**Background**

A metro operator's security team needs a remotely driven, wheeled inspection robot with an arm and cameras. It approaches abandoned bags on platforms and in trains, X-rays them and moves small objects while people stay back. The operator's training workshop, which has plain machines, will build and repair five a year.

**Goals**

- Drive at 0.9 m/s or more on level floors, move sideways beside a row of seats, and turn on the spot.
- Hold 2 kg at 950 mm from the arm's turning axis, in any direction, on floors sloping up to 5°.
- Grip objects 20 to 90 mm across, and take them from the floor 200 mm ahead of the vehicle.
- Show the operator the way ahead and behind, the object in the grip, and warm objects at a distance.
- Run for 3 hours on 24 V batteries that are charged outside the robot.

**Constraints**

- With the X-ray source aboard and the arm not counted: at most 560 mm wide and 800 mm long. At least 30 mm of clearance under the body.
- At most 70 kg ready to run, the limit of the team's trolley.
- Climb, descend and stop on 10° ramps with the arm drawn in.
- An emergency stop within reach from behind. When power is cut, the robot must not roll, the arm must not fall and the grip must not open.
- IP54: platforms are dusty and are washed down.
- Carry the team's X-ray source, facing forward: 2 kg, 180 mm long, 82 mm wide and 100 mm high, with its own battery and radio trigger. It has two M6 threads, 12 mm deep and 40 mm apart lengthwise, in its underside.

The designer's answer:

## What the bag on the platform asks for

The hard case is 2 kg at full reach over the side. My links give 418.5 + 422.4 + 232 = 1,073 mm from shoulder to grasp point, so the payload alone asks 2 × 9.81 × 1.073 = 21 N m. The arm's own weight adds an estimated 71 N m, making 92 N m at the shoulder.

Mass works both ways. The specification carries 52 kg with the source; adding up the parts gives an estimate nearer 60 kg. I size drives and brakes for 62 kg with payload, and also look at tipping with the lighter figure.

## Choices that shape the robot

| Question | Chosen | Alternative, and why it loses |
|---|---|---|
| Moving sideways | Four mecanum wheels, 203 mm | Plain wheels, skid-steered: no sideways travel, and turning at friction 0.7 needs about 7.6 N m a wheel against 6 rated |
| Lifting the shoulder | Belt 3:1 and strain-wave reducer 160:1 | A worm of the same 480:1 at 42% efficiency gives 0.38 × 480 × 0.42 = 77 N m, short of 92 |
| Carrying the turret | One crossed-roller ring, 15 mm high | Two ball bearings 60 mm apart each take 1.5 kN from the moment, and raise the arm |
| Hull | Screwed plates, 10 mm side walls | A folded sheet tub needs doublers where each wheel's load and side thrust put some 42 N m into the wall at rated torque |

## Wheels that stop and stay

Each wheel has a 150 W gearmotor rated 6 N m at 95 rpm, which gives 1.01 m/s. Four give 4 × 6 / 0.1015 = 236 N. A 10° ramp asks 608 × sin 10° = 106 N. The power-off brakes also hold 6 N m each.

When the robot is about to tip, two wheels carry it, some 300 N each. The wheel's centre is 79 mm beyond the outer bearing, and the rollers' contact can wander 23 mm further out, so the 20 mm axle sees 300 × 102 / 785 = 39 MPa from the weight. At rated torque the slanted rollers also thrust sideways with 6 / 0.1015 = 59 N, which adds 59 × 101.5 / 785 = 8 MPa. C45 endures some 280 MPa in reversed bending, about half that under a press fit. It runs in two 6004 bearings, so the wheel's load does not hang on the motor's own bearings. They sit 24 mm apart, and the outer one takes 300 × 126 / 24 + 59 × 101.5 / 24 = 1,825 N, against a static rating of about 5,000 N.

The side wall takes 300 × 0.120 + 59 × 0.1015 = 42 N m. Two 5.5 mm screw holes leave 16 of the 27 mm of wall beside the bore that the housing's flange covers. Even if only these carried it all, that would be 42,000 / 267 = 157 MPa, against 240 MPa at yield. At the drives' 18 N m peak it would be 202 MPa, with 62 MPa in the axle.

## Torque along the arm

| Axis | Needs, N m | Rated, N m | Source of torque |
|---|---|---|---|
| Turret | 8 on a 5° slope | 25 | 60 W, 150:1 planetary, 4:1 spur pair |
| Shoulder | 92 | 130 | 0.38 × 3 × 160 × 0.72 |
| Elbow | 38, estimated | 55 | 0.5 × 160 × 0.7 |
| Wrist pitch | 6, estimated | 9 | 0.026 × 30 × 0.75 × 40 × 0.42 |
| Wrist roll | 2, for 2 kg held 100 mm off axis | 4 | 20 W hollow actuator |
| Head pan | 1, for an assumed 2 kg at 50 mm | 4 | Same actuator |

Shoulder and elbow brakes sit on the reducer's input shaft: 0.8 × 160 = 128 N m, even if the shoulder belt breaks. The wrist worm locks itself: its lead angle is 4.5°, under the friction angle of about 6°.

The upper arm is a 69.85 mm tube with a 63.5 mm bore. Even the full shoulder moment gives only 92,000 / 10,600 = 9 MPa, against 240 at yield, and its pin holes lie on the neutral axis. The forearm runs beside the elbow housing, so it can fold past the tube.

## Three fingers on one screw

Three fingers centre a round object. Each hangs on parallel links, so its pad stays parallel to the hand's axis from 12 to 104 mm opening; the lips at the tips take 3 mm of that. The lead screw pushes the nut with 400 N. At the least favourable opening the pads share 400 × 14 × 1.08 / 55 = 110 N. With rubber friction of 0.5 that holds 55 N, against 20 N for 2 kg. The screw locks without power, as its thread rises at 3.4° and friction of 0.1 holds up to 6.6°.

## Parts for five robots a year

Five a year pays for no moulds or castings. Outlines come from plate, and jigs place the small holes.

| Pieces | Material | Process and what it asks |
|---|---|---|
| Deck, floor, rails, flat lids | Aluminium 6061-T6 | Laser cut; flat, stock thickness |
| Hull walls, arm housings, battery boxes | Aluminium 6061-T6 | Milled; rounded pocket corners, few set-ups |
| Axle housings, wheel hubs | Aluminium 6061-T6 | Turned; seats reached from the ends |
| Wheel star plates | Aluminium 5052-H32 | Laser cut, twelve tabs bent 45° |
| Axles, wrist shaft, pinion | Steel C45 | Turned; pinion hobbed |
| Turret gear | Aluminium 7075-T6 | Hobbed, hard anodised |
| Finger links | Stainless steel 304 | Laser cut, reamed |
| Grip nut | Brass C360 | Milled, tapped |
| Gaskets, finger pads | NBR | Laser cut from sheet |

Motors, reducers, bearings, rollers, seals, cameras, batteries and drive electronics are bought.

## Power, stop and cables through the joints

Two 24 V, 12 Ah packs sit between the wheels. They hold 576 Wh, an average of 192 W for 3 hours.

The stop button opens two contactors through a safety relay and removes torque from every drive. Wheel, turret, shoulder and elbow brakes then close.

Drivers sit near their motors. Only five loose strands, 2 to 4 mm thick, pass through the 15 mm bores of shoulder and elbow. A slip ring feeds the gripper across the roll axis.

The head carries the zoom and thermal cameras. Driving cameras look ahead and behind, and another watches the grip.

## Building and opening it

1. Build the wheels and the four axle units.
2. Fit drives and boards to the floor, screw the hull together around them and add the wiring.
3. Build the turret on its pedestal, fix it to the deck and close the hull.
4. Fit batteries and wheels, then the arm from the shoulder outward, with its cables.
5. Add head and radio, zero the encoders and test each stop channel.

The power board lies under the front hatch. A new shoulder belt needs the bearing cage off, and the encoder zeroed again.

## Verdicts, and what I give up

| Target | Verdict |
|---|---|
| 0.9 m/s; sideways; on the spot | Met: 1.01 m/s; mecanum wheels |
| 2 kg at 950 mm | Met by rated torque: 1,073 mm; straight behind, where the turret's ±170° ends, with the arm leaned over the top |
| The same on a 5° slope | Not shown yet: about 7° at full reach and 54 kg, but 4.5° if the arm's own moment is a tenth higher; to be weighed and tilt-tested |
| Grip 20 to 90 mm | Met for round objects: from 12 mm at the pads to 101 mm between the lips; flat-sided ones to be tested |
| Floor, 200 mm ahead | Met: hand down, the wrist is 606 mm from the shoulder; the links span 841 |
| Operator's views | A camera is fitted for each; to be tested with the operator's console, which is not part of this design |
| 3 hours | To be tested |
| 24 V, charged outside | Met: both 24 V packs pull out sideways from their boxes |
| 560 by 800 mm | Met: 553 by 712 mm |
| 30 mm clearance | Met: 36 mm under the battery boxes |
| 70 kg | Met at 52 kg specified and 60 kg estimated; to be weighed |
| 10° ramp | Force met; stability to be tested |
| Stop button behind | Met: on the rear panel, 95 mm in from the rear edge and 195 mm above the floor |
| Safe without power | Wheels, lifting joints and grip met; wrist roll and head pan not met as drawn, without a brake; to be tested once changed |
| IP54 | To be tested |
| X-ray source | Met: front stand with two M6 screws, 40 mm apart and 10 mm into the 12 mm threads |
| Five a year | Open: laser cutting, hobbing and anodising go beyond plain machines, so suppliers must be found, and the milling settled with the workshop |

Tipping is the weak spot. At 62 kg, full reach moves the centre of mass 92 / 608 = 151 mm sideways. The wheels' centres are 231 mm out, but roller contact can wander 23 mm inward. That leaves 57 mm, or about 12° at an estimated height of 265 mm. At 54 kg with payload the centre of mass moves 92 / 530 = 174 mm, and 34 mm remains, about 7°. Wheels 25 mm further in would leave only 9 mm there, about 2°, so the axles carry them out to 553 mm overall. The robot must still be weighed and tilt-tested before 5° is allowed. If it falls short, it needs ballast low in the hull, within the 70 kg. The controller must stop the loaded hand at 950 mm, as a reserve for braking; this limit isn't in the model yet. The controller also limits speed and reach by slope.

Other trade-offs:

- Wrist roll has no brake, so an off-centre load may turn the hand after a stop. Before release its actuator must get a power-off brake that holds the rated 4 N m. The slip ring and a lead share the 9 mm behind the actuator, and the small drives have no brake output, so room for the brake in the wrist and its supply have to be worked out. Head pan needs the same brake, or the head may swing on a tilted forearm.
- With the camera head facing ahead, the hand rises only about 35° above the forearm.
- The joints let the hand reach the X-ray source, so the controller must keep it out of that space, which is still to be programmed.
- Each battery lid has ten screws, which seal well but slow a battery change.

design.py (build123d, millimetres) builds the pieces and their assembly, and ends with product, the parts list, where each made piece names the folder of its shop programs. Its other words: bodies: what moves as one, the first standing still; joins: how the copies of a body hold; joints: a tree, each at 0 in the pose drawn; loops: pins that close a linkage; couples: gears, screws, belts and cables; rolls: how it runs on the floor; cables: drawn only; order: each copy with the way it comes from, and how far; show: about six seconds of the product at work; along: threaded on before the wire is fixed; yearly: how many are made in a year; spec: the ratings, loads, sizes and flows of such a product; drives: what moves each axis; tools: tool points with their payload; unit: two parts of one bought reducer or screw; tolerances: datums, sizes and fits that matter, by piece. Part 1 of 5:

FILE: design.py
"""Mecanum-wheeled inspection robot with a five-axis arm, a three-finger gripper and a camera head."""
import math
from collections import defaultdict, namedtuple
from contextlib import contextmanager
from functools import cache
from itertools import accumulate

from build123d import *


# ---------------------------------------------------------------- sizes
PITCH = {3: 0.5, 4: 0.7, 5: 0.8, 6: 1, 8: 1.25, 12: 1.5, 16: 1.5, 22: 1}
TAP_DRILL = {3: 2.5, 4: 3.3, 5: 4.2, 6: 5, 8: 6.8, 12: 10.5, 16: 14.5}
CLEAR = {3: 3.4, 4: 4.5, 5: 5.5, 6: 6.6, 8: 9}
LEAD_IN, SLIP, TIGHT = 0.5, 0.04, 0.02  # chamfer at a seat's mouth; what comes off a spigot; a press fit's interference
SNUG = 0.02  # what comes off a shaft where a bearing or hub slides on by hand
# The bearings of wheels and wrist are tight on their shafts, so they slide into their housings, with medium retaining compound
AXLE_SEAT, WRIST_SEAT, JOURNAL = 42.02, 32.02, 20 + TIGHT / 2
SEAT_LIMITS, JOURNAL_LIMITS = [-0.011, 0.014], [-0.008, 0.005]  # about those sizes: 42 G7 and 32 G7, 20 k6
EDGE_BREAK = 0.3  # on cut edges that a hand meets
THIN, FLOOR_T, PLATE, THICK, RAIL_T, FINGER_T = 3.04, 3.42, 4.76, 6.35, 7.94, 12.7  # stock plate

# Wheels
WHEEL_R, WHEELBASE, TRACK = 101.5, 456, 462
ROLLERS, ROLLER_AT, ROLLER_SLANT = 12, 87, 45
ROLLER_L, ROLLER_END_D, SLEEVE_L = 65, 23.3, 68
STAR_T, STAR_GAP, STAR_BEND_R = 2.66, 70, 3
STAR_ROOT, TAB_FROM, STAR_TIP, TIP_W, TAB_R = 59, 68, 95, 5, 9.5
SETBACK = STAR_BEND_R * math.tan(math.radians(ROLLER_SLANT / 2))
TAB_REACH = SLEEVE_L / math.sqrt(2) - STAR_GAP / 2 - SETBACK  # axis to bend
TAB_BOLT = STAR_GAP / math.sqrt(2) - SLEEVE_L / 2 - SETBACK  # bend to bolt
HUB_PILOT, CAP_D, CAP_T = 34, 66, 4
STAR_BOLTS, CAP_BOLTS = (94, 6, 0), (48, 6, 0)
AXLE_D, NOSE_D, DRIVE_PCD, DRIVE_FACE = 20, 54, 70, -24

# Hull; heights of its walls are measured from the axles
HULL_L, HULL_W, WALL_H, SIDE_L, SIDE_T, END_T, DECK_L = 612, 268, 103, 600, 10, 22, 596
GASKET_FREE, GASKET_T = 0.6, 0.5
FLOOR_Z, DECK_Z = WHEEL_R - WALL_H / 2 - GASKET_T, WHEEL_R + WALL_H / 2 + GASKET_T + PLATE
DECK_XS, DECK_YS = [60 * k - 270 for k in range(10)], [39 * k - 97.5 for k in range(6)]
FLOOR_XS, FLOOR_YS = [108 * k - 270 for k in range(6)], [-78, 0, 78]
END_SCREW_X, CORNER_X, CORNER_ZS = 291, 293, [22 * k - 44 for k in range(5)]
LAMPS, CAMERA_AT, WINDOWS = [(-30, 29), (0, 29), (30, 29)], (0, -10), [(-87, -6), (87, -6)]
PANEL_X, HATCH_X, PAYLOAD_X, XRAY_AHEAD = -232, 143, 242, 10
STOP_AT, BUTTONS, WHIPS, TETHER_AT = (-3, 15), [(8, 58), (-2, -16)], [(-10, 84), (-10, -80)], (0, -42)
BEZEL_W, BEZEL_T = 30, 1.52
BOX_L, BOX_H, BOX_W, BOX_LID_T, PACK_L, PACK_H, FOAM_T = 174, 130, 94, 10, 150, 92, 12
DOCK_AT, DOCK_L, DOCK_H, DOCK_DEPTH, CONTACT_D, CONTACT_L = (0, 40), 56, 11, 50, 4, 9
LEAD_AT, LEAD_RISE, PLUG_L, LEAD_RUN, LEAD_R, LEAD_TURN = (-45, 168), 20, 45, 45, 55, 65
RAIL_Y, RAIL_H, REAR_RAIL_XS, FRONT_RAIL_XS, PAYLOAD_XS = 118, 32, (-280, -222, -140, 2), (148, 280), (205, 270)

# Turret; heights are measured from the deck
TURRET_X, PEDESTAL_H, PEDESTAL_BACK, PEDESTAL_FRONT, PEDESTAL_W = -12, 90, -148, 100, 150
CEILING, SLEW_Z, SLEW_D, SLEW_H, TURRET_TOP, TURRET_D = 78, 87, 120, 15, 127, 148
SLEW_INNER, SLEW_OUTER = (65, 8, 22.5), (105, 8, 22.5)  # crossed-roller ring RU85: M5 threads inside, counterbored holes outside
SLEW_SINK_D, SLEW_SINK = 9.5, 5.4  # the counterbores of the RU85's outer ring
MODULE, GEAR_TEETH, PINION_TEETH, GEAR_Z, GEAR_W, BACKLASH = 1.5, 80, 20, 63, 12, 0.08
PINION_AT, MOUNT_Z = (-MODULE * (GEAR_TEETH + PINION_TEETH) / 2, 0), 52
PINION_Z, PINION_BORE, PINION_HUB, PINION_KEYWAY = 58, 12, 23.5, (4, 7.8)  # keyway DIN 6885, 4 x 4
PINION_SEAT = 32.02  # the pinion's bearing 6804 slides into it, with retaining compound
BOLT_RELIEF = (76, 124, 6)  # the groove over the outer ring and its screws
FEED_ANGLE, FEED_Z, TETHER_GLAND = 172, 117.5, (48, 60)
TRAY_Z, TRAY_SCREWS, FLANK_SCREWS = PEDESTAL_H - 3, [(64, -59), (64, 59)], [(54, 45), (48, 61), (35, 61)]  # the recess ahead of the turret, and the screws of the accessory mounts

# The robot's own frame has x ahead and y to its left
# Arm: x along the link, y up from it, z along the pitch axes to the robot's right
SHOULDER_UP, UPPER_L, UPPER_OFFSET, FORE_L, FORE_OFFSET = 90, 418, 20, 420, 45
SHOULDER_ANGLE, ELBOW_ANGLE, WRIST_ANGLE, ROLL_ANGLE, FINGER_ANGLE = 31, -27, -96, 17, 3
SHOULDER_R, SHOULDER_BACK, SHOULDER_LEFT, SHOULDER_RIGHT, MOTOR_BOX_RIGHT = 72, -128, -54, 53, 38
MOTOR_AT, MOTOR_FACE, BELT_Z, BELT_PITCH, SMALL_TEETH, LARGE_TEETH = (-88, -54), 6, -5.5, 3, 20, 60
BELT_ANGLE, BELT_T, PULLEY_W, MOTOR_PILOT = math.degrees(math.atan2(*MOTOR_AT[::-1])), 1.3, 11, 24
OUTLET_R, OUTLET_ANGLE, OUTLET_BACK, CHANNEL_W = 36, 95, 20, 13.5  # where the motor's lead leaves its side, and the channel for lead and plug
IDLER_ALONG, IDLER_ASIDE, IDLER_D, IDLER_THROW, CAGE_Z, CAGE_D, CAGE_BORE = 66, 17, 22, 3, -12, 106, 37.02
ARM_LEFT, ARM_W, DRUM_R, DRUM_NECK, DRUM_LID_T, SCOOP_ANGLE = 61, 84, 68, 96, 13, 20
ARM_RIGHT, ARM_MID = ARM_LEFT + ARM_W, ARM_LEFT + ARM_W / 2
TUBE_D, TUBE_BORE, TUBE_Y, TUBE_SEAT, SOCKET_D, COLLAR_T = 69.85, 63.5, 30, 14, 70.2, 16  # the sockets take drawn tube up to 70.15 and its adhesive
ELBOW_R, ELBOW_NECK, ELBOW_CAP_H, STATOR_D, STATOR_Z, SHIELD_Z = 52, -80, 23, 70, 96, 118
TUBE_L = UPPER_L + ELBOW_NECK - DRUM_NECK + 2 * TUBE_SEAT
FORE_R, FORE_HALF, BEAM_HALF, ROOT_L, FORK_X, FORK_HALF, SIDE_BOX_H = 56, 45, 38, 115, 360, 36, 33
BEAM_TOP, BEAM_BOTTOM, WRIST_AT = FORE_OFFSET + BEAM_HALF, FORE_OFFSET - BEAM_HALF, (FORE_L, FORE_OFFSET)
DRIVE_XS, COAX_X, PORT_X, PAN_X = (162, 238, 314), 150, 235, 315
FORK_STEP, LEAD_X, LEAD_Z, LID_STACK = (334, 32), 345, 32, THIN + 2 * GASKET_T
COAX_UNIT = (167, BEAM_BOTTOM + 3, 22)
CASE_H, CASE_HALF, CASE_TOP, CASE_STEP, WORM_X, WORM_Z = 29, 48, 40, 27, 33, 59.5
WORM_MODULE, WORM_TEETH, WORM_L, WORM_WHEEL_W, WORM_BACKLASH = 1.25, 40, 24, 12, 0.12
WORM_D, WORM_LEAD = 2 * WORM_X - WORM_MODULE * WORM_TEETH, math.pi * WORM_MODULE
WORM_FOOT, WORM_NECK, WORM_BEARING_W, WORM_BORE, WORM_SHIM = -17, 18, 6, 22.02, 0.97  # the shim is peeled to 0.03 of end float
MITRE_W, MITRE_H = 28, 40  # the right-angle head of the wrist's gear motor, on the gear case
WRIST_MOTOR_D, WRIST_MOTOR_UP, WRIST_MOTOR_LS = 26, 26.5, (36, 46, 18)  # its planetary, motor and encoder lie under the camera head
CHEEK_HALF, CHEEK_X, WRIST_SEAL = 32, FORE_L - 19, (24, WRIST_SEAT + TIGHT, 4)  # the fork's cheeks thicken inward to take a lip seal each
WRIST_LEAD_D, WRIST_LEAD_ASIDE, CAMERA_LEAD_ASIDE, COIL_PITCH = 3.5, 2.2, 4.7, 7.5  # the leads in the wrist shaft, and their coil in the side box
COVER_T, COVER_LIP, NOTCH_W, COVER_RIB_X, COVER_RIB_H = 12, 3, 8.5, -90, 7  # the shoulder motor's cover
SOCKET_FLANGE, SOCKET_PITCH, SOCKET_BACK_D = 29, 23, 15  # the radio's two round sockets
RADIO_AT, RADIO_W, RADIO_H, RADIO_FOOT, RADIO_T = (-99, -60), 78, 77, 12, 45

# Covers, and the openings under them
PANEL_SIZE, HATCH_SIZE, ACCESS_SIZE, HEAD_TOP, PORT_LID_D = (80, 212, 5), (104, 156, 5), (73, 59, 5), (-22, 134, -29, 29, 3), 70
PANEL_WINDOW, HATCH_WINDOW, HEAD_WINDOW, ELBOW_WINDOW = (54, 196, 6), (80, 132, 6), (-18, 121, -17, 17, 5), (-20, 31, -62, 10, 4.5)
PORT_D, MOTOR_ROOM, DRUM_ROOM = 46, 57.4, 114

# Strain-wave reducers, measured back from the output face
Reducer = namedtuple("Reducer", "d pcd m pilot out_d out_pcd out_m flange_from flange_to length collar")
SIZE_25 = Reducer(110, 98, 5, 86, 80, 64, 6, -14, -30, -54, BELT_Z + PULLEY_W / 2 - ARM_LEFT)
SIZE_20 = Reducer(90, 80, 4, 67, 64, 50, 5, -12, -26, -46, FORE_HALF - STATOR_Z)
SPIGOT_D = 36
# The input shaft steps down from its collar, so that pulley or rotor, bearing and brake hub each stop on a shoulder: diameter and end of each seat
COLLAR_D, DRIVE_SEAT, BEARING_SEAT, HUB_SEAT = 32, (28, -73), (25, -79.8), (24, -91.5)
# Nothing is pressed onto it, as the reducer's own bearings would take the force: each slides on with retaining compound, the brake hub on two flats
HUB_SEAT_FLATS = 22
PULLEY_KEY_R = DRIVE_SEAT[0] / 2 - 1.8
RING_SEAT, RING_W = (17, -97), 5  # the encoder ring on the output tube
BRAKE_HUB_D, BRAKE_HUB_FLATS, BRAKE_BORE = 34, 31, 35  # brake and cage lift off over hub and encoder ring

# Camera head, from the pan axis at its underside
NECK_H, HEAD_BACK, HEAD_FROM, HEAD_TO, HEAD_FACE_T, HEAD_H = 21, -47, -25, 141, 7, 136
HEAD_FLOOR, HEAD_BACK_T, NECK_GROOVE = 4.5, 4.5, (43, 64, 14)
HEAD_UNIT, HEAD_BOSS_X = (44, 50, 30), HEAD_BACK + HEAD_BACK_T + 8
VISOR_Z, VISOR_L = 121, 8
HOOD_LEAD_X = 75
ZOOM_Z, THERMAL_Z, HEAD_GLAND_Z, HOOD_FRONT, HOOD_H = 42, 104, 86, 123, 52
LENS_D, LENS_CORD, LENS_RECESS_D, LENS_RECESS = 20, 2, 25, 1.6  # the thermal camera's lens, and the O-ring round it that the camera squeezes against the face

# Hand, measured from the wrist axis; finger points are (radius, distance)
WRIST_L, WRIST_HUB, WRIST_BORE, ACTUATOR_D, ACTUATOR_RISE = 66, 35, 20.03, 50, 10
WAIST_HALF, WAIST_L, WRIST_FLOOR, ROLL_LEAD, LEAD_BUSH_D = CHEEK_HALF - 1, 48, 20, (-WRIST_LEAD_ASIDE, -16), 7.5
WRIST_SLEEVE_L = FORK_HALF - WAIST_HALF - 0.05
ACTUATOR_L, CAPSULE_D, CAPSULE_L, CAPSULE_X, ROTOR_OUT = 37, 12.5, 18, 10.5, 7  # the slip ring behind the roll actuator
ACTUATOR_BOLTS, TOOL_BOLTS = (59, 6, 0), (31.5, 4, 45)  # tool flange ISO 9409-1-31.5-4-M5 without its dowel
PALM_D, PALM_Z, PALM_SPLIT, PALM_FACE, PALM_STEP, PALM_NOSE = 70, WRIST_L + ACTUATOR_RISE, 86, 94, 119, 136
GRIP_MOTOR_D, GRIP_MOTOR_L, NOSE_TIP_D, NUT_DISH = 22, 48, 26, 16
STALK_AT, STALK_D, STALK_FOOT, STALK_L = (-25, 0), 12, 10, 44  # carries the gripper's camera past the nut
PAD_SEAT, PAD_FROM, PAD_T, PAD_LIP, PAD_W = -4, 12, 4, 1.5, 15
CRANK_PIVOT, LINK_PIVOT, LINK_L, LINK_W, NUT_PIN_R, FORK_ANGLE = (46, 140), (30, 152), 55, 9, 32, 28
FINGER_SHUT, FINGER_OPEN, LINK_PLAY, FINGER_L, PIN_L = -17, 33, 0.2, 48, 20
PIN_TIGHT, PIN_FREE, NUT_PIN_TIGHT = 3.98, 4.03, 2.98  # reamed for pins of 4 and 3
DOWEL_L = 12


# ---------------------------------------------------------------- sketches and features
def polar(r, angle, at=(0, 0)):
    return at[0] + r * math.cos(math.radians(angle)), at[1] + r * math.sin(math.radians(angle))


def ring(d, count, start=0, at=(0, 0)):
    """Points on a bolt circle."""
    return [polar(d / 2, start + 360 * k / count, at) for k in range(count)]


def grid(xs, ys):
    return [(x, y) for x in xs for y in ys]


def corners(w, h, at=(0, 0)):
    return grid((at[0] - w / 2, at[0] + w / 2), (at[1] - h / 2, at[1] + h / 2))


def joined(bends):
    """A face from corners and three-point arcs, with straight lines between them."""
    edges = []
    for this, after in zip(bends, bends[1:] + bends[:1]):
        if len(this) == 3:
            edges.append(Edge.make_three_point_arc(*this))
        if (after[0] - this[-1]).length > 1e-6:
            edges.append(Edge.make_line(this[-1], after[0]))
    face = Face(Wire(edges))
    return face if face.normal_at().Z > 0 else -face


def contour(*points):
    """A polygon of (x, y), or (x, y, radius) where the corner is round."""
    spots, bends = [Vector(*p[:2]) for p in points], []
    for k, (p, spot) in enumerate(zip(points, spots)):
        if len(p) < 3 or not p[2]:
            bends.append([spot])
            continue
        a, b = (spots[k - 1] - spot).normalized(), (spots[(k + 1) % len(spots)] - spot).normalized()
        half = math.acos(a.dot(b)) / 2
        run, rise = p[2] / math.tan(half), p[2] / math.sin(half) - p[2]
        bends.append([spot + a * run, spot + (a + b).normalized() * rise, spot + b * run])
    return joined(bends)


def wrap(*circles):
    """A taut band, anticlockwise round circles (x, y, radius); a negative radius is a hollow."""
    normals, bends = [], []
    for a, b in zip(circles, circles[1:] + circles[:1]):
        normals.append(math.degrees(math.atan2(b[1] - a[1], b[0] - a[0]) - math.acos((a[2] - b[2]) / math.dist(a[:2], b[:2]))))
    for k, (x, y, r) in enumerate(circles):
        sweep = (normals[k] - normals[k - 1]) % 360 - (360 if r < 0 else 0)
        bends.append([Vector(*polar(r, normals[k - 1] + sweep * t, (x, y))) for t in ((0, 0.5, 1) if r else (0,))])
    return joined(bends)


def rect(x0, x1, y0, y1, r=0):
    return contour((x0, y0, r), (x1, y0, r), (x1, y1, r), (x0, y1, r))


def pad(w, h, r=0, at=(0, 0)):
    return rect(at[0] - w / 2, at[0] + w / 2, at[1] - h / 2, at[1] + h / 2, r)


def disc(d, at=(0, 0)):
    return Face(Wire.make_circle(d / 2, Plane((*at, 0))))


def slot(a, b, width):
    return wrap((*a, width / 2), (*b, width / 2))


def lobed(face, points, d, r, mode=Mode.ADD):
    """The face with a screw boss at each point, blended in with the cutter's radius r."""
    with BuildSketch(mode=Mode.PRIVATE) as sketch:
        add(face)
        with Locations(*points):
            Circle(d / 2, mode=mode)
        rim = face.outer_wire()
        fillet([v for v in sketch.vertices() if rim.distance_to(v) < 1e-4 and any(abs(math.dist((v.X, v.Y), p) - d / 2) < 1e-4 for p in points)], r)
    return sketch.face()


def raise_(faces, z0, z1, plane=Plane.XY, mode=Mode.ADD):
    """Extrudes a sketch from z0 to z1 above the plane."""
    faces = faces if isinstance(faces, list) else [faces]
    extrude([plane.offset(z0) * face for face in faces], z1 - z0, dir=plane.z_dir, mode=mode)


def pocket(faces, z0, z1, plane=Plane.XY):
    raise_(faces, z0, z1, plane, Mode.SUBTRACT)


def turned(*points, plane=Plane.XY, mode=Mode.ADD):
    """Revolves a half section of (diameter, z), or (diameter, z, chamfer), about the plane's normal."""
    spots, section = [Vector(p[0] / 2, 0, p[1]) for p in points], []
    for k, (p, spot) in enumerate(zip(points, spots)):
        section += [spot + (spots[j % len(spots)] - spot).normalized() * p[2] for j in (k - 1, k + 1)] if len(p) == 3 else [spot]
    revolve(plane * Face(Wire.make_polygon(section)), Axis(plane.origin, plane.z_dir), mode=mode)


def sleeve(bore, d, z0, z1, plane=Plane.XY):
    turned((bore, z0), (d, z0), (d, z1), (bore, z1), plane=plane)


def holes(points, d, z0, z1, plane=Plane.XY):
    pocket([disc(d, p) for p in points], min(z0, z1), max(z0, z1), plane)


def tapped(points, m, z, depth, plane=Plane.XY):
    """Blind threads from the face at z, with the core hole's run-out; depth is signed along the plane's normal."""
    holes(points, m, z, z + depth, plane)
    holes(points, TAP_DRILL[m], z, z + depth + math.copysign(2 * PITCH[m], depth), plane)


def ream_drill(d):
    return math.ceil(round(10 * d - 2, 3)) / 10


def dowelled(points, d, z, way, plane=Plane.XY):
    """Blind reamed holes for half a dowel each, with the drill's run-out; way is their sign along the plane's normal."""
    depth, drill = DOWEL_L / 2 + (1 if d == PIN_FREE else 0), ream_drill(d)
    for at in points:
        section = (0, 0), (d, 0), (d, depth), (drill, depth), (drill, depth + 1), (0, depth + 1 + 0.3 * drill)
        turned(*[(across, z + way * down) for across, down in section], plane=Plane(plane.location * Pos(*at)), mode=Mode.SUBTRACT)


def seat(d, z, depth, at=(0, 0), plane=Plane.XY):
    """A bore with a lead-in chamfer at its mouth."""
    lead = math.copysign(LEAD_IN, depth)
    turned((0, z), (d + 2 * LEAD_IN, z), (d, z + lead), (d, z + depth), (0, z + depth), plane=Plane(plane.location * Pos(*at)), mode=Mode.SUBTRACT)


# ---------------------------------------------------------------- hole patterns and shared outlines
ALONG_X, ALONG_Y = Plane.YZ, Plane.ZX  # their points are (y, z) and (z, x)
SIDE_Y = (HULL_W - SIDE_T) / 2
DECK_SCREWS = grid(DECK_XS, (-SIDE_Y, SIDE_Y)) + grid((-END_SCREW_X, END_SCREW_X), DECK_YS)
FLOOR_SCREWS = grid(FLOOR_XS, (-SIDE_Y, SIDE_Y)) + grid((-END_SCREW_X, END_SCREW_X), FLOOR_YS)
CORNER_SCREWS = grid((-CORNER_X, CORNER_X), CORNER_ZS)
FRAME_SCREWS, CAMERA_SCREWS = corners(40, 41) + corners(56, 24), grid((-28, 28), (-20, 0, 20))
PANEL_SCREWS, HATCH_SCREWS = grid((-34, 34), DECK_YS), grid((-46, 46), (-72, 0, 72))
BEZEL_SCREWS, DOCK_SCREWS, DOCK_CONTACTS = corners(22, 22), grid((-34, 34), [DOCK_AT[1]]), grid((-8, 8), [DOCK_AT[1]])
BOX_SCREWS = corners(162, 64)
BOX_LID_SCREWS = BOX_SCREWS + grid((-70, 0, 70), (-51.5, 51.5))
RAIL_SCREWS = grid(REAR_RAIL_XS + FRONT_RAIL_XS, (-RAIL_Y, RAIL_Y))
PAYLOAD_SCREWS, STAND_SCREWS, XRAY_SCREWS = grid([x - PAYLOAD_X for x in PAYLOAD_XS], (-RAIL_Y, RAIL_Y)), corners(60, 88), [(-20, 0), (20, 0)]
LEAD_END = polar(LEAD_R, 90 - LEAD_TURN, (LEAD_AT[0] + PLUG_L + LEAD_RUN, LEAD_AT[1] - LEAD_R))
LEAD_SOCKET = polar(PLUG_L, -LEAD_TURN, LEAD_END)
PEDESTAL_SCREWS = grid((-112, -55, 45), (-68, 68)) + [(93, 0), (-141, 0)]
MOUNT_SCREWS, TURRET_MOTOR_SCREWS = corners(20, 84, PINION_AT), ring(35, 4, 45, PINION_AT)
BRACKET_SCREWS, HANDLE_SCREWS, FOOT_SCREWS = grid((-52, 22), (48, 74)), [(-136, -25), (-136, 20), (-136, 60)], corners(90, 40)
MOUNT_DOWELS, FOOT_DOWELS = grid([PINION_AT[0]], (-42, 42)), ring(64, 2, 30)
GEAR_SCREWS, DRAW_SCREWS = ring(*SLEW_INNER)[::2], ring(42, 6, FEED_ANGLE + 30)
RING_SCREWS = ring(134, 7, -6)
RIBS = ring(140, 7, -6)[:4]
SHOULDER_LID_SCREWS = RING_SCREWS[:4] + [RING_SCREWS[6], (-112, -10), (-112, -84), (-25, -82)]
MOTOR_COVER_SCREWS, COVER_RIB_SCREWS = grid([-123], (-8, -46, -84)) + [(-80, -10), (-57, -84)], grid([COVER_RIB_X], (-40, -80))
SHOULDER_MOTOR_SCREWS, ENCODER_SCREWS, SHIELD_SCREWS = ring(32, 4, 45, MOTOR_AT), ring(54, 3, 0), ring(77, 4, 45)
MOTOR_LEAD, BREATHER_WAY = polar(OUTLET_R, OUTLET_ANGLE, MOTOR_AT), polar(24, BELT_ANGLE - 90, MOTOR_AT)
PORT_SCREWS, CAGE_SCREWS = ring(58, 8, 22.5), ring(96, 4, BELT_ANGLE + 45)
IDLER_AT = polar(IDLER_ASIDE, BELT_ANGLE - 90, polar(IDLER_ALONG, BELT_ANGLE))
IDLER_SCREW = polar(IDLER_THROW, BELT_ANGLE, IDLER_AT)
SERVO_SCREWS, TURRET_SERVO, SERVO_AT, ELBOW_SERVO = [(-16, -10), (-16, 10)], (0, 78), (-52, -26), (-13, 38, 98)
SWITCH_AT = (34, -14)  # on the shoulder's lid
DRUM_LID_SCREWS, ACCESS_SCREWS, COLLAR_SCREWS, ELBOW_CAP_SCREWS = ring(124, 6, 25), corners(62, 48), corners(66, 66), ring(96, 6, 30)
ELBOW_RIBS = ring(2 * ELBOW_R - 2, 6, -90)
ELBOW_LID_SCREWS = grid((-22, 22), (-68, 15)) + grid((-37.5, 37.5), (-50, -14))
ROOT_LID_SCREWS = [polar(FORE_R - 4, a) for a in (140, 205, 270)] + [(8, 73), (105, 78), (85, -2)]
SIDE_BOX_SCREWS = grid((124, 200, 276, 372), (BEAM_BOTTOM + 4.5, BEAM_TOP - 4.5)) + [polar(BEAM_HALF - 4.5, 0, WRIST_AT)]
VIDEO_SCREWS, CASE_SCREWS = [(72, 60), (82, 42), (122, 60)], [(-40, 30), (-40, -22), (5, 33), (0, -33.5)]
WRIST_MOTOR_SCREWS, GREASE_PLUG, ACCESSORY_SCREWS = corners(21, 21), (23, 22), [(9, 107), (22, 107)]
RADIO_SCREWS, RADIO_LID_SCREWS = [(-18, 14), (0, -10)], corners(RADIO_W - 9, RADIO_H - 9)
RADIO_MID, MAST_X, STUB_X, SOCKET_YS = 30, -22, 20, (17, -16)
SOCKET_SCREWS = [at for y in SOCKET_YS for at in corners(SOCKET_PITCH, SOCKET_PITCH, (y, RADIO_MID))]
HEAD_SCREWS, HEAD_TOP_SCREWS, HOOD_SCREWS = [(-26, 4), (26, 4), (-25, 131), (25, 131)], grid((-10, 128), (-24, 24)), grid((28, 118), (-11, 11))
ZOOM_SCREWS, THERMAL_SCREWS, HEAD_LAMPS = [(-19, 65), (19, 19)], [(-12, 116), (12, 92)], [(-38, 41), (38, 41)]
PALM_SCREWS, KNUCKLE_RS = ring(61, 3, 35) + ring(61, 3, -35), (22, 30)

# What stands on the floor: centre and length, width, height
FLOOR_UNITS = {"Wheel driver": ([(-135, -9), (HATCH_X, 0)], (70, 130, 25)), "Computer": ([(-50, 70)], (70, 80, 28)), "Contactor": ([(60, -88), (10, -88)], (44, 44, 46)),
               "Safety relay": ([(38, -6)], (100, 70, 18)), "Brake chopper": ([(-58, -84)], (70, 50, 22)),
               "Network switch": ([(-135, 95)], (64, 36, 18)), "Radio modem": ([(-52, -13)], (64, 40, 16))}
ARM_SOCKET_AT, ARM_SOCKET = (76, 34), (22, 24, 20)  # under the deck, at the hatch's rear edge
# Centre, size and height over the floor; the power board stands right under the hatch
BOARDS = {"Power board": ((HATCH_X - 6, 0), (100, 230), 40), "Controller board": ((45, 72), (80, 60), 8)}
BOARD_T, EAR_T = 1.6, 4.5
INLET_LOCKS = [(-10.73, 1.85), (10.73, 1.85)]  # the board locks of a two-way Mini-Fit Sr header, from its centre
SOCKETS = {"Power board": {"pack right": (-34, -36), "pack left": (-34, -16), "rear wheels": (-31, 4), "front wheels": (-31, 19), "arm": (-31, 34), "feed": (27, -26), "return": (27, 19),
                           "12 V arm": (-39, 54), "12 V hull": (-39, 75), "white lamps": (-39, 96), "infrared lamps": (-30, 109), "lamp control": (24, 110),
                           "switch": (-39, -54), "relay": (-39, -70), "coil A": (-39, -84), "coil B": (-39, -96), "control": (-18, -108), "5 V": (8, -108)},
           "Controller board": {"serial": (-22, -24), "CAN rear": (-6, -24), "CAN front": (9, -24), "5 V": (23, -24), "control": (-34, -2), "lamp control": (-20, 25), "lamp button": (2, 25)}}


def ears(size, at=(0, 0)):
    return [(at[0], at[1] + side * (size[1] / 2 + 5)) for side in (-1, 1)]


def board_holes(name, at=(0, 0)):
    w, h = (size - 10 for size in BOARDS[name][1])
    return corners(w, h, at) + (ring(w, 2, 0, at) if h > 150 else [])


def shifted(points, x=0, y=0):
    return [(p[0] + x, p[1] + y) for p in points]


TURRET_SERVO_SCREWS, SWITCH_SCREWS = (shifted([(y, x) for x, y in SERVO_SCREWS], *at) for at in (TURRET_SERVO, SWITCH_AT))


def shoulder_outline(back):
    return lobed(wrap((0, 0, SHOULDER_R), (-102, 32, -32), (back + 3, -4, 3), (back + 3, 3 - SHOULDER_UP, 3), (52, 5 - SHOULDER_UP, 5)), RIBS[1:], 13, 6.5)


def shoulder_round():
    return lobed(disc(2 * SHOULDER_R), RIBS[1:], 13, 6.5)


def forearm_outline():
    return wrap((0, 0, FORE_R), (ROOT_L - 1, BEAM_BOTTOM - 30, -30), (*WRIST_AT, BEAM_HALF), (104, BEAM_TOP - 10, 10), (4, 73, 4))


def shoulder_room():
    return wrap((0, 0, 62), (-102, 32, -42), (-104, -28, 10), (-104, -67, 10), (-60, -65, 10))


def motor_cover_outline():
    return (rect(SHOULDER_BACK, -50, -SHOULDER_UP, -2, 3) - disc(2 * SHOULDER_R + 0.6)).face()


def elbow_lid_outline():
    half = ARM_W / 2
    return contour((9 - half, -73, 2), (half - 9, -73, 2), (half, -64, 2), (half, 11, 2), (half - 9, 20, 2), (9 - half, 20, 2), (-half, 11, 2), (-half, -64, 2))


def forearm_room():
    low, high, under, over, end = BEAM_BOTTOM + 13, BEAM_TOP - 15, BEAM_BOTTOM - 1, BEAM_TOP + 1, FORK_X - 13
    room = wrap((0, 0, FORE_R - 3.5), (116, -25, -41), (152, low, 10), (182, low, 10), (200, under, -10), (218, low, 10), (258, low, 10), (276, under, -10), (294, low, 10),
                (FORK_STEP[0] - 13, low, 10), (*FORK_STEP, -3), (end, FORK_STEP[1] + 13, 10), (end, high, 10), (292, high, 10), (276, over, -10), (260, high, 10), (216, high, 10),
                (200, over, -10), (182, high + 1, 10), (142, high + 1, 10), (124, over, -10), (12, 60, 10))
    return lobed(room, ROOT_LID_SCREWS[:3], 7.5, 10, Mode.SUBTRACT)


def side_box_outline():
    return wrap((*WRIST_AT, BEAM_HALF), (ROOT_L + 2, BEAM_TOP - 2, 2), (ROOT_L + 2, BEAM_BOTTOM + 2, 2))


def side_box_room():
    return lobed(wrap((*WRIST_AT, BEAM_HALF - 3), (137, BEAM_TOP - 10, 7), (137, BEAM_BOTTOM + 10, 7)), SIDE_BOX_SCREWS[2:], 9, 6.5, Mode.SUBTRACT)


def gear_room():
    return wrap((0, 0, 27), (-14, 30, 6.5), (-26, 30, 6.5), (-38, 16, 6.5), (-38, -6, 6.5), (-20, -28, 6.5))


def gear_case_outline():
    return contour((-CASE_HALF, -30, 10), (-22, -44, 20), (CASE_HALF, -44, 32), (CASE_HALF, CASE_STEP), (14, CASE_STEP, 4.5), (14, CASE_TOP, 3), (-CASE_HALF, CASE_TOP, 10))


def head_outline(top=HEAD_H):
    half = [(30, 0, 3), (52, 22, 5), (52, 60, 5), (30, 82, 10), (30, top, 2)]
    return contour(*half, *[(-y, z, r) for y, z, r in reversed(half)])


def head_room(top):
    half = [(19.5, HEAD_FLOOR, 10), (23.5, 8, 3), (34.7, 8, 10), (49.7, 23, 10), (49.7, 59, 10), (27.7, 81, 12), (27.7, top, 10)]
    return contour(*half, *[(-y, z, r) for y, z, r in reversed(half)])


def elbow_cap_outline():
    return lobed(disc(2 * ELBOW_R), ELBOW_RIBS, 10, 6.5)


def gear_outline(teeth, module=MODULE, backlash=BACKLASH):
    """Involute teeth of 20 degrees, the first one on +x."""
    pitch_r, involute = module * teeth / 2, lambda a: math.tan(a) - a
    base, root, tip = pitch_r * math.cos(math.radians(20)), pitch_r - 1.25 * module, pitch_r + module
    half = lambda r: math.degrees((math.pi * module / 2 - backlash) / 2 / pitch_r + involute(math.radians(20)) - involute(math.acos(min(1, base / r))))
    radii, bends = (max(base, root), pitch_r, tip), []
    for k in range(teeth):
        for side in (-1, 1):
            flank = [[Vector(*polar(r, 360 * k / teeth + side * half(r))) for r in radii[::-side]]]
            foot = [[Vector(*polar(root, 360 * k / teeth + side * half(root)))]] if root < base else []
            bends += (foot + flank)[::-side]
    return joined(bends)


# ---------------------------------------------------------------- wheels and their drives
def star_points():
    """The flat of a star plate, tooth by tooth."""
    tooth = [(STAR_TIP, TAB_REACH - TIP_W), (STAR_TIP, TAB_REACH), (STAR_ROOT, TAB_REACH)]
    return [polar(t, 360 * k / ROLLERS + 90, polar(u, 360 * k / ROLLERS)) for k in range(ROLLERS) for u, t in tooth]


def tab_outline():
    return wrap((TAB_FROM, 0, 0), (STAR_TIP, 0, 0), (ROLLER_AT, TAB_BOLT, TAB_R)) - disc(5.3, (ROLLER_AT, TAB_BOLT))


@cache
def make_star_plate_right():
    bend = Axis((0, TAB_REACH, -STAR_BEND_R), (-1, 0, 0))
    with BuildPart() as tab:
        revolve(Plane.XZ.offset(-TAB_REACH) * rect(TAB_FROM, STAR_TIP, 0, STAR_T), bend, ROLLER_SLANT)
        raise_(tab_outline().face(), STAR_BEND_R, STAR_BEND_R + STAR_T, Plane(Pos(bend.position) * Rot(-ROLLER_SLANT, 0, 0)))
    with BuildPart() as p:
        raise_(contour(*star_points()), 0, STAR_T)
        with PolarLocations(0, ROLLERS):
            add(tab.part)
        holes([(0, 0)], HUB_PILOT + 0.3, 0, STAR_T)
        holes(ring(*STAR_BOLTS), CLEAR[5], 0, STAR_T)
        holes(ring(*CAP_BOLTS), CLEAR[4], 0, STAR_T)
    return p.part


@cache
def make_star_plate_left():
    return mirror(make_star_plate_right(), Plane.XZ)


@cache
def make_wheel_hub():
    end, flange = STAR_GAP / 2, STAR_GAP / 2 - 8
    with BuildPart() as p:
        turned((AXLE_D, -end - 2, 0.5), (HUB_PILOT, -end - 2, 0.5), (HUB_PILOT, -end), (104, -end, 0.5), (104, -flange), (38, -flange), (38, flange), (104, flange),
               (104, end, 0.5), (HUB_PILOT, end), (HUB_PILOT, end + 2, 0.5), (28, end + 2, 0.5), (28, 25), (AXLE_D, 25))
        pocket(rect(0, 12.8, -3, 3), -end - 2, 25)  # keyway DIN 6885, 6 x 6
        holes(ring(*STAR_BOLTS), 5, -end, end)
        holes(ring(*CAP_BOLTS), 4, flange, end)
        holes(ring(72, 6, 30), 24, -end, end)
    return p.part


@cache
def make_hub_cap():
    with BuildPart() as p:
        turned((0, 1.5), (HUB_PILOT + 0.2, 1.5), (HUB_PILOT + 0.2, 0), (CAP_D, 0), (CAP_D, CAP_T, 1), (0, CAP_T))
        holes(ring(*CAP_BOLTS), CLEAR[4], 0, CAP_T)
    return p.part


@cache
def make_axle():
    with BuildPart() as p:
        turned((0, -4), (12, -4), (12, DRIVE_FACE + 3, 0.5), (26, DRIVE_FACE + 3, 0.5), (26, -12), (JOURNAL, -12), (JOURNAL, 24),
               (AXLE_D - SLIP, 25), (AXLE_D - SLIP, 120, 1), (0, 120))
        tapped([(0, 0)], 8, 120, -18)
        pocket(slot((0, 73), (0, 107), 6), 6.5, 11, ALONG_X)  # keyway DIN 6885, 6 x 6 x 40
        pocket(slot((0, DRIVE_FACE), (0, -7), 4), 0, 14, ALONG_X)  # for the motor's key, DIN 6885, 4 x 4
    return p.part


@cache
def make_axle_housing():
    bore = AXLE_SEAT  # bearings 6004
    with BuildPart() as p:
        turned((50, DRIVE_FACE, 0.5), (81, DRIVE_FACE, 0.5), (81, -SIDE_T, 0.5), (NOSE_D - SLIP, -SIDE_T), (NOSE_D - SLIP, 32, 1),
               (bore, 32, 0.5), (bore, 12), (37, 12), (37, 0), (bore, 0), (bore, DRIVE_FACE + 3, 0.5), (50, DRIVE_FACE + 3))
        holes(ring(DRIVE_PCD, 8), 5, DRIVE_FACE, -SIDE_T)
    return p.part


def axle_sleeve(length):
    with BuildPart() as p:
        turned((20.1, 0, 0.3), (25, 0, 0.5), (25, length, 0.3), (20.1, length, 0.3))
    return p.part


@cache
def make_seal_sleeve():
    return axle_sleeve(36)


@cache
def make_bearing_spacer():  # takes the axle screw's preload from inner ring to inner ring
    return axle_sleeve(12)


# ---------------------------------------------------------------- hull
@cache
def make_hull_side():
    with BuildPart() as p:
        raise_(pad(SIDE_L, WALL_H, 2), -SIDE_T, 0)
        pocket([pad(92, 78, 8, (x, 0)) for x in (-136, 136)] + [rect(-72, 72, -39, 35, 8)], -SIDE_T, -3)
        tapped(DOCK_SCREWS, 3, 0, -6.5)
        for x in (-WHEELBASE / 2, WHEELBASE / 2):
            seat(NOSE_D, -SIDE_T, SIDE_T, (x, 0))
            holes(ring(DRIVE_PCD, 4, 0, (x, 0)), CLEAR[5], -SIDE_T, 0)
        holes(CORNER_SCREWS, CLEAR[4], -SIDE_T, 0)
        holes(BOX_SCREWS, CLEAR[5], -SIDE_T, 0)
        tapped(grid([-SIDE_T / 2], DECK_XS), 4, WALL_H / 2, -9, ALONG_Y)
        tapped(grid([-SIDE_T / 2], FLOOR_XS), 4, -WALL_H / 2, 9, ALONG_Y)
    return p.part


@cache
def make_hull_end():
    half, top = HULL_W / 2 - SIDE_T, WALL_H / 2
    with BuildPart() as p:
        raise_(contour((-top, -END_T), (top, -END_T), (top, -8), (top - 8, 0), (8 - top, 0), (-top, -8)), -half, half, ALONG_X)
        pocket(pad(218, 78, 10), -END_T, -9)
        holes(LAMPS + [CAMERA_AT], 12, -END_T, 0)
        tapped(shifted(CAMERA_SCREWS, *CAMERA_AT), 3, 0, -6.5)
        for at in WINDOWS:
            pocket(pad(46.2, 32.2, 4, at), -5, 0)
            holes([at], 7, -END_T, 0)
            tapped(shifted(FRAME_SCREWS, *at), 3, 0, -6.5)
        tapped(grid([END_SCREW_X - HULL_L / 2], DECK_YS), 4, top, -9, ALONG_Y)
        tapped(grid([END_SCREW_X - HULL_L / 2], FLOOR_YS), 4, -top, 9, ALONG_Y)
        for side in (-1, 1):
            tapped(grid(CORNER_ZS, [CORNER_X - HULL_L / 2]), 4, side * half, -side * 8, ALONG_X)
    return p.part


@cache
def make_floor():
    with BuildPart() as p:
        raise_(pad(DECK_L, HULL_W, 3), 0, FLOOR_T)
        holes(FLOOR_SCREWS, CLEAR[4], 0, FLOOR_T)
        holes([h for places, size in FLOOR_UNITS.values() for at in places for h in ears(size, at)], 3, 0, FLOOR_T)
        holes([h for name, (at, *_) in BOARDS.items() for h in board_holes(name, at)], 3, 0, FLOOR_T)
    return p.part


@cache
def make_deck():
    with BuildPart() as p:
        raise_(pad(DECK_L, HULL_W, 3), 0, PLATE)
        pocket([pad(*PANEL_WINDOW, (PANEL_X, 0)), rect(-135, 30, -55, 55, 12), pad(*HATCH_WINDOW, (HATCH_X, 0))], 0, PLATE)
        holes(DECK_SCREWS + RAIL_SCREWS, CLEAR[4], 0, PLATE)
        holes(shifted(PEDESTAL_SCREWS, TURRET_X), CLEAR[5], 0, PLATE)
        holes(shifted(PANEL_SCREWS, PANEL_X) + shifted(HATCH_SCREWS, HATCH_X), 4, 0, PLATE)
        holes(grid([LEAD_SOCKET[0]], (-LEAD_SOCKET[1], LEAD_SOCKET[1])), 16, 0, PLATE)
        holes(ears(ARM_SOCKET, ARM_SOCKET_AT) + TURRET_SERVO_SCREWS, 3, 0, PLATE)
    return p.part


@cache
def make_control_panel():
    with BuildPart() as p:
        raise_(pad(*PANEL_SIZE), 0, PLATE)
        holes(PANEL_SCREWS, CLEAR[4], 0, PLATE)
        holes([STOP_AT], 22.3, 0, PLATE)  # IEC 60947-5-1 panel hole
        holes(BUTTONS + WHIPS + [TETHER_AT], 12, 0, PLATE)
        holes(shifted(BEZEL_SCREWS, *BUTTONS[1]), 3, 0, PLATE)
    return p.part


@cache
def make_switch_bezel():
    with BuildPart() as p:
        raise_(pad(BEZEL_W, BEZEL_W, 4), 0, BEZEL_T)
        holes([(0, 0)], 12.3, 0, BEZEL_T)
        holes(BEZEL_SCREWS, CLEAR[3], 0, BEZEL_T)
    return p.part


@cache
def make_hatch():
    with BuildPart() as p:
        raise_(pad(*HATCH_SIZE), 0, PLATE)
        holes(HATCH_SCREWS, CLEAR[4], 0, PLATE)
    return p.part


@cache
def make_window_frame():
    with BuildPart() as p:
        raise_(pad(66, 51, 9), 0, PLATE)
        pocket(pad(40, 27, 3), 0, PLATE)
        holes(FRAME_SCREWS, CLEAR[3], 0, PLATE)
    return p.part


@cache
def make_camera_plate():
    with BuildPart() as p:
        raise_(pad(66, 51, 5), 0, PLATE)
        holes([(0, 0)], 17, 0, PLATE)
        holes(CAMERA_SCREWS, CLEAR[3], 0, PLATE)
    return p.part


@cache
def make_rear_rail():
    with BuildPart() as p:
        raise_(contour((-290, 0), (14, 0), (4, RAIL_H, 4), (-146, RAIL_H, 4), (-150, 80, 4), (-196, 80, 6), (-232, RAIL_H, 8), (-276, RAIL_H, 6), (-290, 18, 4)), 0, RAIL_T)
        pocket([slot((-264, 16), (-238, 16), 16), slot((-120, 16), (-82, 16), 16), slot((-56, 16), (-18, 16), 16),
                contour((-212, 10, 5), (-158, 10, 5), (-160, 70, 5), (-191, 70, 5), (-212, 42, 5))], 0, RAIL_T)
        tapped(grid([RAIL_T / 2], REAR_RAIL_XS), 4, 0, 9, ALONG_Y)
    return p.part


@cache
def make_front_rail():
    with BuildPart() as p:
        raise_(contour((136, 0), (292, 0), (292, 18, 4), (280, RAIL_H, 4), (146, RAIL_H, 4)), 0, RAIL_T)
        pocket([slot((168, 16), (188, 16), 16), slot((222, 16), (254, 16), 16)], 0, RAIL_T)
        tapped(grid([RAIL_T / 2], FRONT_RAIL_XS), 4, 0, 9, ALONG_Y)
        tapped(grid([RAIL_T / 2], PAYLOAD_XS), 4, RAIL_H, -9, ALONG_Y)
    return p.part


@cache
def make_payload_plate():
    with BuildPart() as p:
        raise_(pad(88, 2 * RAIL_Y + 14, 14), 0, PLATE)
        pocket([pad(56, 42, 8, (0, y)) for y in (-83, 83)], 0, PLATE)
        holes(PAYLOAD_SCREWS, CLEAR[4], 0, PLATE)
        holes(STAND_SCREWS, 4, 0, PLATE)
    return p.part


@cache
def make_payload_stand():
    with BuildPart() as p:
        raise_(pad(86, 100, 6), 0, 7)
        raise_(pad(86, 72, 6), 7, 45)
        pocket(pad(78, 64, 10), 0, 39)
        holes(STAND_SCREWS, CLEAR[4], 0, 7)
        holes(XRAY_SCREWS, CLEAR[6], 39, 45)
    return p.part

@cache
def make_battery_box():
    top, level = BOX_H / 2, DECK_Z - WHEEL_R
    quarter = [(BOX_L / 2, top, 3), (74, top, 2), (66, level, 6.5)]
    with BuildPart() as p:
        raise_(contour(*[(sx * x, sy * y, r) for sx, sy in ((1, 1), (-1, 1), (-1, -1), (1, -1)) for x, y, r in quarter[::sx * sy]]), 0, BOX_W)
        pocket(pad(PACK_L, PACK_H, 10), 0, BOX_W)
        tapped(BOX_SCREWS, 5, 0, 12)
        tapped(BOX_LID_SCREWS, 4, BOX_W, -8)
        for turn in (0, 180):  # either way up, so that one box serves both sides
            up, end = (Plane(Rot(0, 0, turn) * plane.location) for plane in (ALONG_Y, ALONG_X))
            pocket([rect(52, 80, -58, -20, 4), rect(52, 80, 20, 58, 4), rect(52, 80, -5, 5, 4), rect(18, 46, -30, 30, 4)], level - 6, level, up)
            holes([(LEAD_AT[1] - HULL_W / 2, LEAD_AT[0] * math.cos(math.radians(turn)))], 16, PACK_H / 2, level, up)
            pocket(rect(-58, 58, 18, 80, 8), BOX_L / 2 - 9, BOX_L / 2, end)
    return p.part


@cache
def make_battery_lid():
    with BuildPart() as p:
        raise_(pad(BOX_L, BOX_H - 6, 10), 0, BOX_LID_T)
        chamfer(p.edges().group_by(Axis.Z)[-1], 2)
        pocket(pad(PACK_L, 26, 4), BOX_LID_T - 2, BOX_LID_T)
        pocket(pad(PACK_L, PACK_H, 10), 0, 5)
        holes(BOX_LID_SCREWS, CLEAR[4], 0, BOX_LID_T)
    return p.part


@cache
def make_battery_pad():
    with BuildPart() as p:
        raise_(pad(PACK_L - 10, PACK_H - 10, 8), 0, FOAM_T)
    return p.part


def bare_board(name):
    with BuildPart() as p:
        raise_(pad(*BOARDS[name][1]), 0, BOARD_T)
        holes(board_holes(name), 3.2, 0, BOARD_T)
    return p.part


@cache
def make_power_board():
    with BuildPart() as p:
        add(bare_board("Power board"))
        for inlet in ("pack right", "pack left"):
            holes(shifted(INLET_LOCKS, *SOCKETS["Power board"][inlet]), 3, 0, BOARD_T)
    return p.part


@cache
def make_controller_board():
    return bare_board("Controller board")


# ---------------------------------------------------------------- turret
@cache
def make_pedestal():
    back, front, half = PEDESTAL_BACK, PEDESTAL_FRONT, PEDESTAL_W / 2
    room = contour((back + 7, 4 - half, 10), (front - 32, 4 - half, 10), (front - 4, 32 - half, 10), (front - 4, half - 32, 10), (front - 32, half - 4, 10), (back + 7, half - 4, 10))
    room = lobed(room, PEDESTAL_SCREWS, 12, 10, Mode.SUBTRACT)
    with BuildPart() as p:
        raise_(contour((back, -half, 4), (front - 30, -half, 4), (front, 30 - half, 4), (front, half - 30, 4), (front - 30, half, 4), (back, half, 4)), 0, PEDESTAL_H)
        chamfer(p.edges().group_by(Axis.Z)[-1], 3)
        pocket(room, 0, CEILING)
        pocket(wrap((62, -62, 7), (87, -37, 7), (87, 37, 7), (62, 62, 7), (0, 0, -TURRET_D / 2 - 5)), TRAY_Z, PEDESTAL_H)
        holes(TRAY_SCREWS, 3, CEILING, TRAY_Z)
        tapped(FLANK_SCREWS, 3, -half, 7, ALONG_Y)
        seat(SLEW_D, PEDESTAL_H, SLEW_Z - PEDESTAL_H)
        holes([(0, 0)], 93, CEILING, SLEW_Z)
        holes(ring(*SLEW_OUTER), 5, CEILING, SLEW_Z)
        tapped(PEDESTAL_SCREWS, 5, 0, 13)
        tapped(MOUNT_SCREWS, 4, CEILING, 8)
        dowelled(MOUNT_DOWELS, PIN_FREE, CEILING, 1)
        for d, depth in ((32.6, 1), (PINION_SEAT, 7), (28, 7.6)):  # lead-in, seat and relief of the pinion's bearing 6804
            holes([PINION_AT], d, CEILING, CEILING + depth)
        tapped(HANDLE_SCREWS, 4, PEDESTAL_H, -7.5)
        holes(BRACKET_SCREWS, 4, back, back + 10, ALONG_X)
        holes([TETHER_GLAND], 12, back, back + 8, ALONG_X)
    return p.part


@cache
def make_rear_bracket():
    half = RAIL_Y - RAIL_T / 2 - 0.5
    with BuildPart() as p:
        raise_(contour((-PEDESTAL_W / 2, 38, 3), (half, 38, 3), (half, 80, 6), (70, 86, 6), (-PEDESTAL_W / 2, 86, 3)), 0, THICK)
        holes(BRACKET_SCREWS, CLEAR[4], 0, THICK)
        holes([TETHER_GLAND, (95, 60)], 22, 0, THICK)
    return p.part


@cache
def make_handle():
    with BuildPart() as p:
        raise_(contour((-128, -36, 4), (-128, 72, 4), (-194, 72, 36), (-194, -36, 36)), 0, THICK)
        pocket(contour((-156, -22, 5), (-156, 58, 5), (-181, 58, 19), (-181, -22, 19)), 0, THICK)
        holes(HANDLE_SCREWS, CLEAR[4], 0, THICK)
    return p.part


@cache
def make_turret_gear():
    shoulder = SLEW_Z - GEAR_Z
    with BuildPart() as p:
        raise_(gear_outline(GEAR_TEETH), 0, GEAR_W)
        turned((0, GEAR_W), (76, GEAR_W), (76, shoulder, 0.5), (55 - SLIP, shoulder), (55 - SLIP, shoulder + SLEW_H + 4, 0.5), (0, shoulder + SLEW_H + 4))
        seat(28, 0, shoulder)
        seat(28, shoulder + SLEW_H + 4, -SLEW_H - 4)
        holes(GEAR_SCREWS, CLEAR[5], 0, shoulder)
        holes(DRAW_SCREWS, CLEAR[6], 0, shoulder + SLEW_H + 4)
    return p.part


@cache
def make_turret_pinion():
    low, high, end, journal, (key, key_top) = GEAR_Z - 1, GEAR_Z + GEAR_W + 1, CEILING + 7, JOURNAL, PINION_KEYWAY
    with BuildPart() as p:
        raise_(gear_outline(PINION_TEETH), low, high)
        turned((PINION_BORE, PINION_Z, 0.5), (PINION_HUB, PINION_Z, 0.5), (PINION_HUB, CEILING), (journal, CEILING), (journal, end, 0.5), (PINION_BORE, end))
        holes([(0, 0)], PINION_BORE, low, high)
        pocket(rect(0, key_top, -key / 2, key / 2), PINION_Z, end)
    return p.part


@cache
def make_motor_bridge():
    with BuildPart() as p:
        raise_(pad(40, 96, 4, PINION_AT), MOUNT_Z, CEILING)
        pocket(pad(50, 72, 0, PINION_AT), MOUNT_Z + 5, CEILING)
        seat(25, MOUNT_Z, 5, PINION_AT)
        holes(MOUNT_SCREWS + TURRET_MOTOR_SCREWS, CLEAR[4], MOUNT_Z, CEILING)
        holes(MOUNT_SCREWS, 7.6, MOUNT_Z, MOUNT_Z + 3)
        dowelled(MOUNT_DOWELS, PIN_TIGHT, CEILING, -1)
    return p.part


@cache
def make_turret_plate():
    land, (hub, rim, relief), feed = SLEW_Z + SLEW_H, BOLT_RELIEF, Plane(Rot(0, 0, FEED_ANGLE) * ALONG_X.location)
    with BuildPart() as p:
        turned((30, TURRET_TOP, 0.5), (TURRET_D, TURRET_TOP, 1), (TURRET_D, PEDESTAL_H + 1.5), (130, PEDESTAL_H + 1.5, 0.5), (130, land - 1), (rim, land - 1), (rim, land + relief),
               (hub, land + relief), (hub, land), (55, land, 0.5), (55, land + 5), (30, land + 5))
        tapped(DRAW_SCREWS, 6, land + 5, 13)
        dowelled(FOOT_DOWELS, PIN_TIGHT, TURRET_TOP, -1)
        holes(FOOT_SCREWS, CLEAR[6], land + relief, TURRET_TOP)
        holes([polar(50, a + turn) for a in (50, 77, 103, 130) for turn in (0, 180)], 20, land + relief, TURRET_TOP - 4)
        holes(FOOT_SCREWS, 11, land + relief, TURRET_TOP - 11)
        holes([(0, FEED_Z)], TAP_DRILL[12], 0, TURRET_D / 2, feed)
        holes([(0, FEED_Z)], 12, TURRET_D / 2 - 12, TURRET_D / 2, feed)
    return p.part


# ---------------------------------------------------------------- shoulder
@cache
def make_shoulder_housing():
    wall, back = ARM_LEFT + SIZE_25.flange_to, SHOULDER_BACK
    outline, drum = shoulder_outline(back), shoulder_round()
    with BuildPart() as p:
        raise_(outline, SHOULDER_LEFT + GASKET_T, MOTOR_BOX_RIGHT)
        raise_(drum, MOTOR_BOX_RIGHT, SHOULDER_RIGHT)
        pocket(contour((-MOTOR_BOX_RIGHT, back), (SHOULDER_LEFT, back + 8), (SHOULDER_LEFT, back)), -SHOULDER_UP, 10, ALONG_Y)
        seat(SIZE_25.d + 1, SHOULDER_RIGHT, wall - SHOULDER_RIGHT)
        seat(SIZE_25.pilot, wall, -12)
        holes([(0, 0)], 120, SHOULDER_LEFT, wall - 12)
        pocket(shoulder_room(), SHOULDER_LEFT, MOTOR_FACE - 5)
        holes([MOTOR_AT], MOTOR_ROOM, MOTOR_FACE, MOTOR_BOX_RIGHT)
        seat(MOTOR_PILOT, MOTOR_FACE, -5, MOTOR_AT)
        pocket(slot(MOTOR_AT, MOTOR_LEAD, CHANNEL_W), MOTOR_FACE, MOTOR_BOX_RIGHT)
        holes([MOTOR_LEAD], CHANNEL_W - 1, MOTOR_FACE - 5, MOTOR_FACE)
        holes([BREATHER_WAY], 6.6, MOTOR_FACE - 5, MOTOR_FACE)
        holes(SHOULDER_MOTOR_SCREWS, CLEAR[3], MOTOR_FACE - 5, MOTOR_FACE)
        tapped([IDLER_SCREW], 4, MOTOR_FACE - 5, 10.5)
        holes(CAGE_SCREWS, 4, wall - 12, wall)
        holes(ring(SIZE_25.pcd, 8, 22.5), SIZE_25.m, wall - 12, wall)
        tapped(RING_SCREWS, 4, SHOULDER_RIGHT, -9)
        tapped(SHOULDER_LID_SCREWS, 4, SHOULDER_LEFT, 8)
        tapped(MOTOR_COVER_SCREWS, 3, MOTOR_BOX_RIGHT, -9)
        tapped([(y, x) for x, y in FOOT_SCREWS], 6, -SHOULDER_UP, 11, ALONG_Y)
        dowelled([(-y, x) for x, y in FOOT_DOWELS], PIN_FREE, -SHOULDER_UP, 1, ALONG_Y)
        pocket(slot((0, 0), (-36, 0), 24), -SHOULDER_UP, -50, ALONG_Y)  # the trunk's way under the bearing cage
        tapped([(-34, 3)], 8, back, 8, ALONG_X)
        holes([(-34, 3)], 3.4, back, -98, ALONG_X)
    return p.part


@cache
def make_bearing_cage():  # centres on the reducer, and carries its input bearing, brake and encoder beyond the pulley
    foot, back, along_belt = ARM_LEFT + SIZE_25.flange_to - 12, CAGE_Z - 8, Rot(0, 0, BELT_ANGLE)
    with BuildPart() as p:
        turned((BRAKE_BORE, back), (CAGE_D, back, 0.5), (CAGE_D, foot, 0.5), (SIZE_25.pilot, foot, 0.5), (SIZE_25.pilot, CAGE_Z), (CAGE_BORE, CAGE_Z, 0.5),
               (CAGE_BORE, back + 1), (BRAKE_BORE, back + 1))  # slides on the outer ring of the floating bearing 6805
        pocket([along_belt * pad(2 * CAGE_D, 52), along_belt * pad(44, 2 * CAGE_D)], CAGE_Z, foot)
        holes(CAGE_SCREWS, CLEAR[4], back, foot)
        holes(ENCODER_SCREWS, 3, back, CAGE_Z)
    return p.part


@cache
def make_shoulder_lid():
    outline = shoulder_outline(SHOULDER_BACK + 8)
    with BuildPart() as p:
        raise_(outline, 0, THICK)
        holes(SHOULDER_LID_SCREWS, CLEAR[4], 0, THICK)
        holes(shifted(SERVO_SCREWS, *SERVO_AT) + SWITCH_SCREWS, 3, 0, THICK)
        holes([(RADIO_AT[0] - x, RADIO_AT[1] + y) for x, y in RADIO_SCREWS], 5, 0, THICK)
    return p.part


@cache
def make_shoulder_ring():
    outline = shoulder_round()
    with BuildPart() as p:
        raise_(outline, 0, 5)
        seat(92, 5, -5)
        holes(RING_SCREWS, CLEAR[4], 0, 5)
    return p.part


@cache
def make_motor_cover():
    with BuildPart() as p:
        raise_(motor_cover_outline(), GASKET_T, COVER_T)
        raise_(slot((COVER_RIB_X, -30), COVER_RIB_SCREWS[1], 14), COVER_T, COVER_T + COVER_RIB_H)
        holes([MOTOR_AT], MOTOR_ROOM, 0, COVER_T - 3)
        for (x, y), outward in zip(MOTOR_COVER_SCREWS, (1, 0, -1)):
            pocket(slot((x, y), (x - 10, y + 10 * outward), NOTCH_W), COVER_LIP, COVER_T)
        holes(MOTOR_COVER_SCREWS, CLEAR[3], 0, COVER_T)
        tapped(COVER_RIB_SCREWS, 3, COVER_T + COVER_RIB_H, -COVER_RIB_H)
    return p.part


@cache
def make_radio_box():
    with BuildPart() as p:
        raise_(rect(-28, 7, -18, 24, 5), 0, RADIO_FOOT)
        raise_(pad(RADIO_W, RADIO_H, 3), RADIO_FOOT, RADIO_T)
        pocket(pad(RADIO_W - 12, RADIO_H - 12, 7), RADIO_FOOT + 3, RADIO_T)
        holes(RADIO_SCREWS, CLEAR[5], 0, RADIO_T)
        holes(RADIO_SCREWS, 10, 10, RADIO_T)
        tapped(RADIO_LID_SCREWS, 3, RADIO_T, -6)
        holes([(RADIO_MID, MAST_X)], 12, RADIO_H / 2 - 7, RADIO_H / 2, ALONG_Y)
        holes([(RADIO_MID, STUB_X)], 8, RADIO_H / 2 - 7, RADIO_H / 2, ALONG_Y)
        holes(grid(SOCKET_YS, [RADIO_MID]), SOCKET_BACK_D + 0.5, RADIO_W / 2 - 7, RADIO_W / 2, ALONG_X)
        holes(SOCKET_SCREWS, 3, RADIO_W / 2 - 9, RADIO_W / 2, ALONG_X)
    return p.part


@cache
def make_radio_lid():
    with BuildPart() as p:
        raise_(pad(RADIO_W, RADIO_H, 3), 0, THIN)
        holes(RADIO_LID_SCREWS, CLEAR[3], 0, THIN)
    return p.part
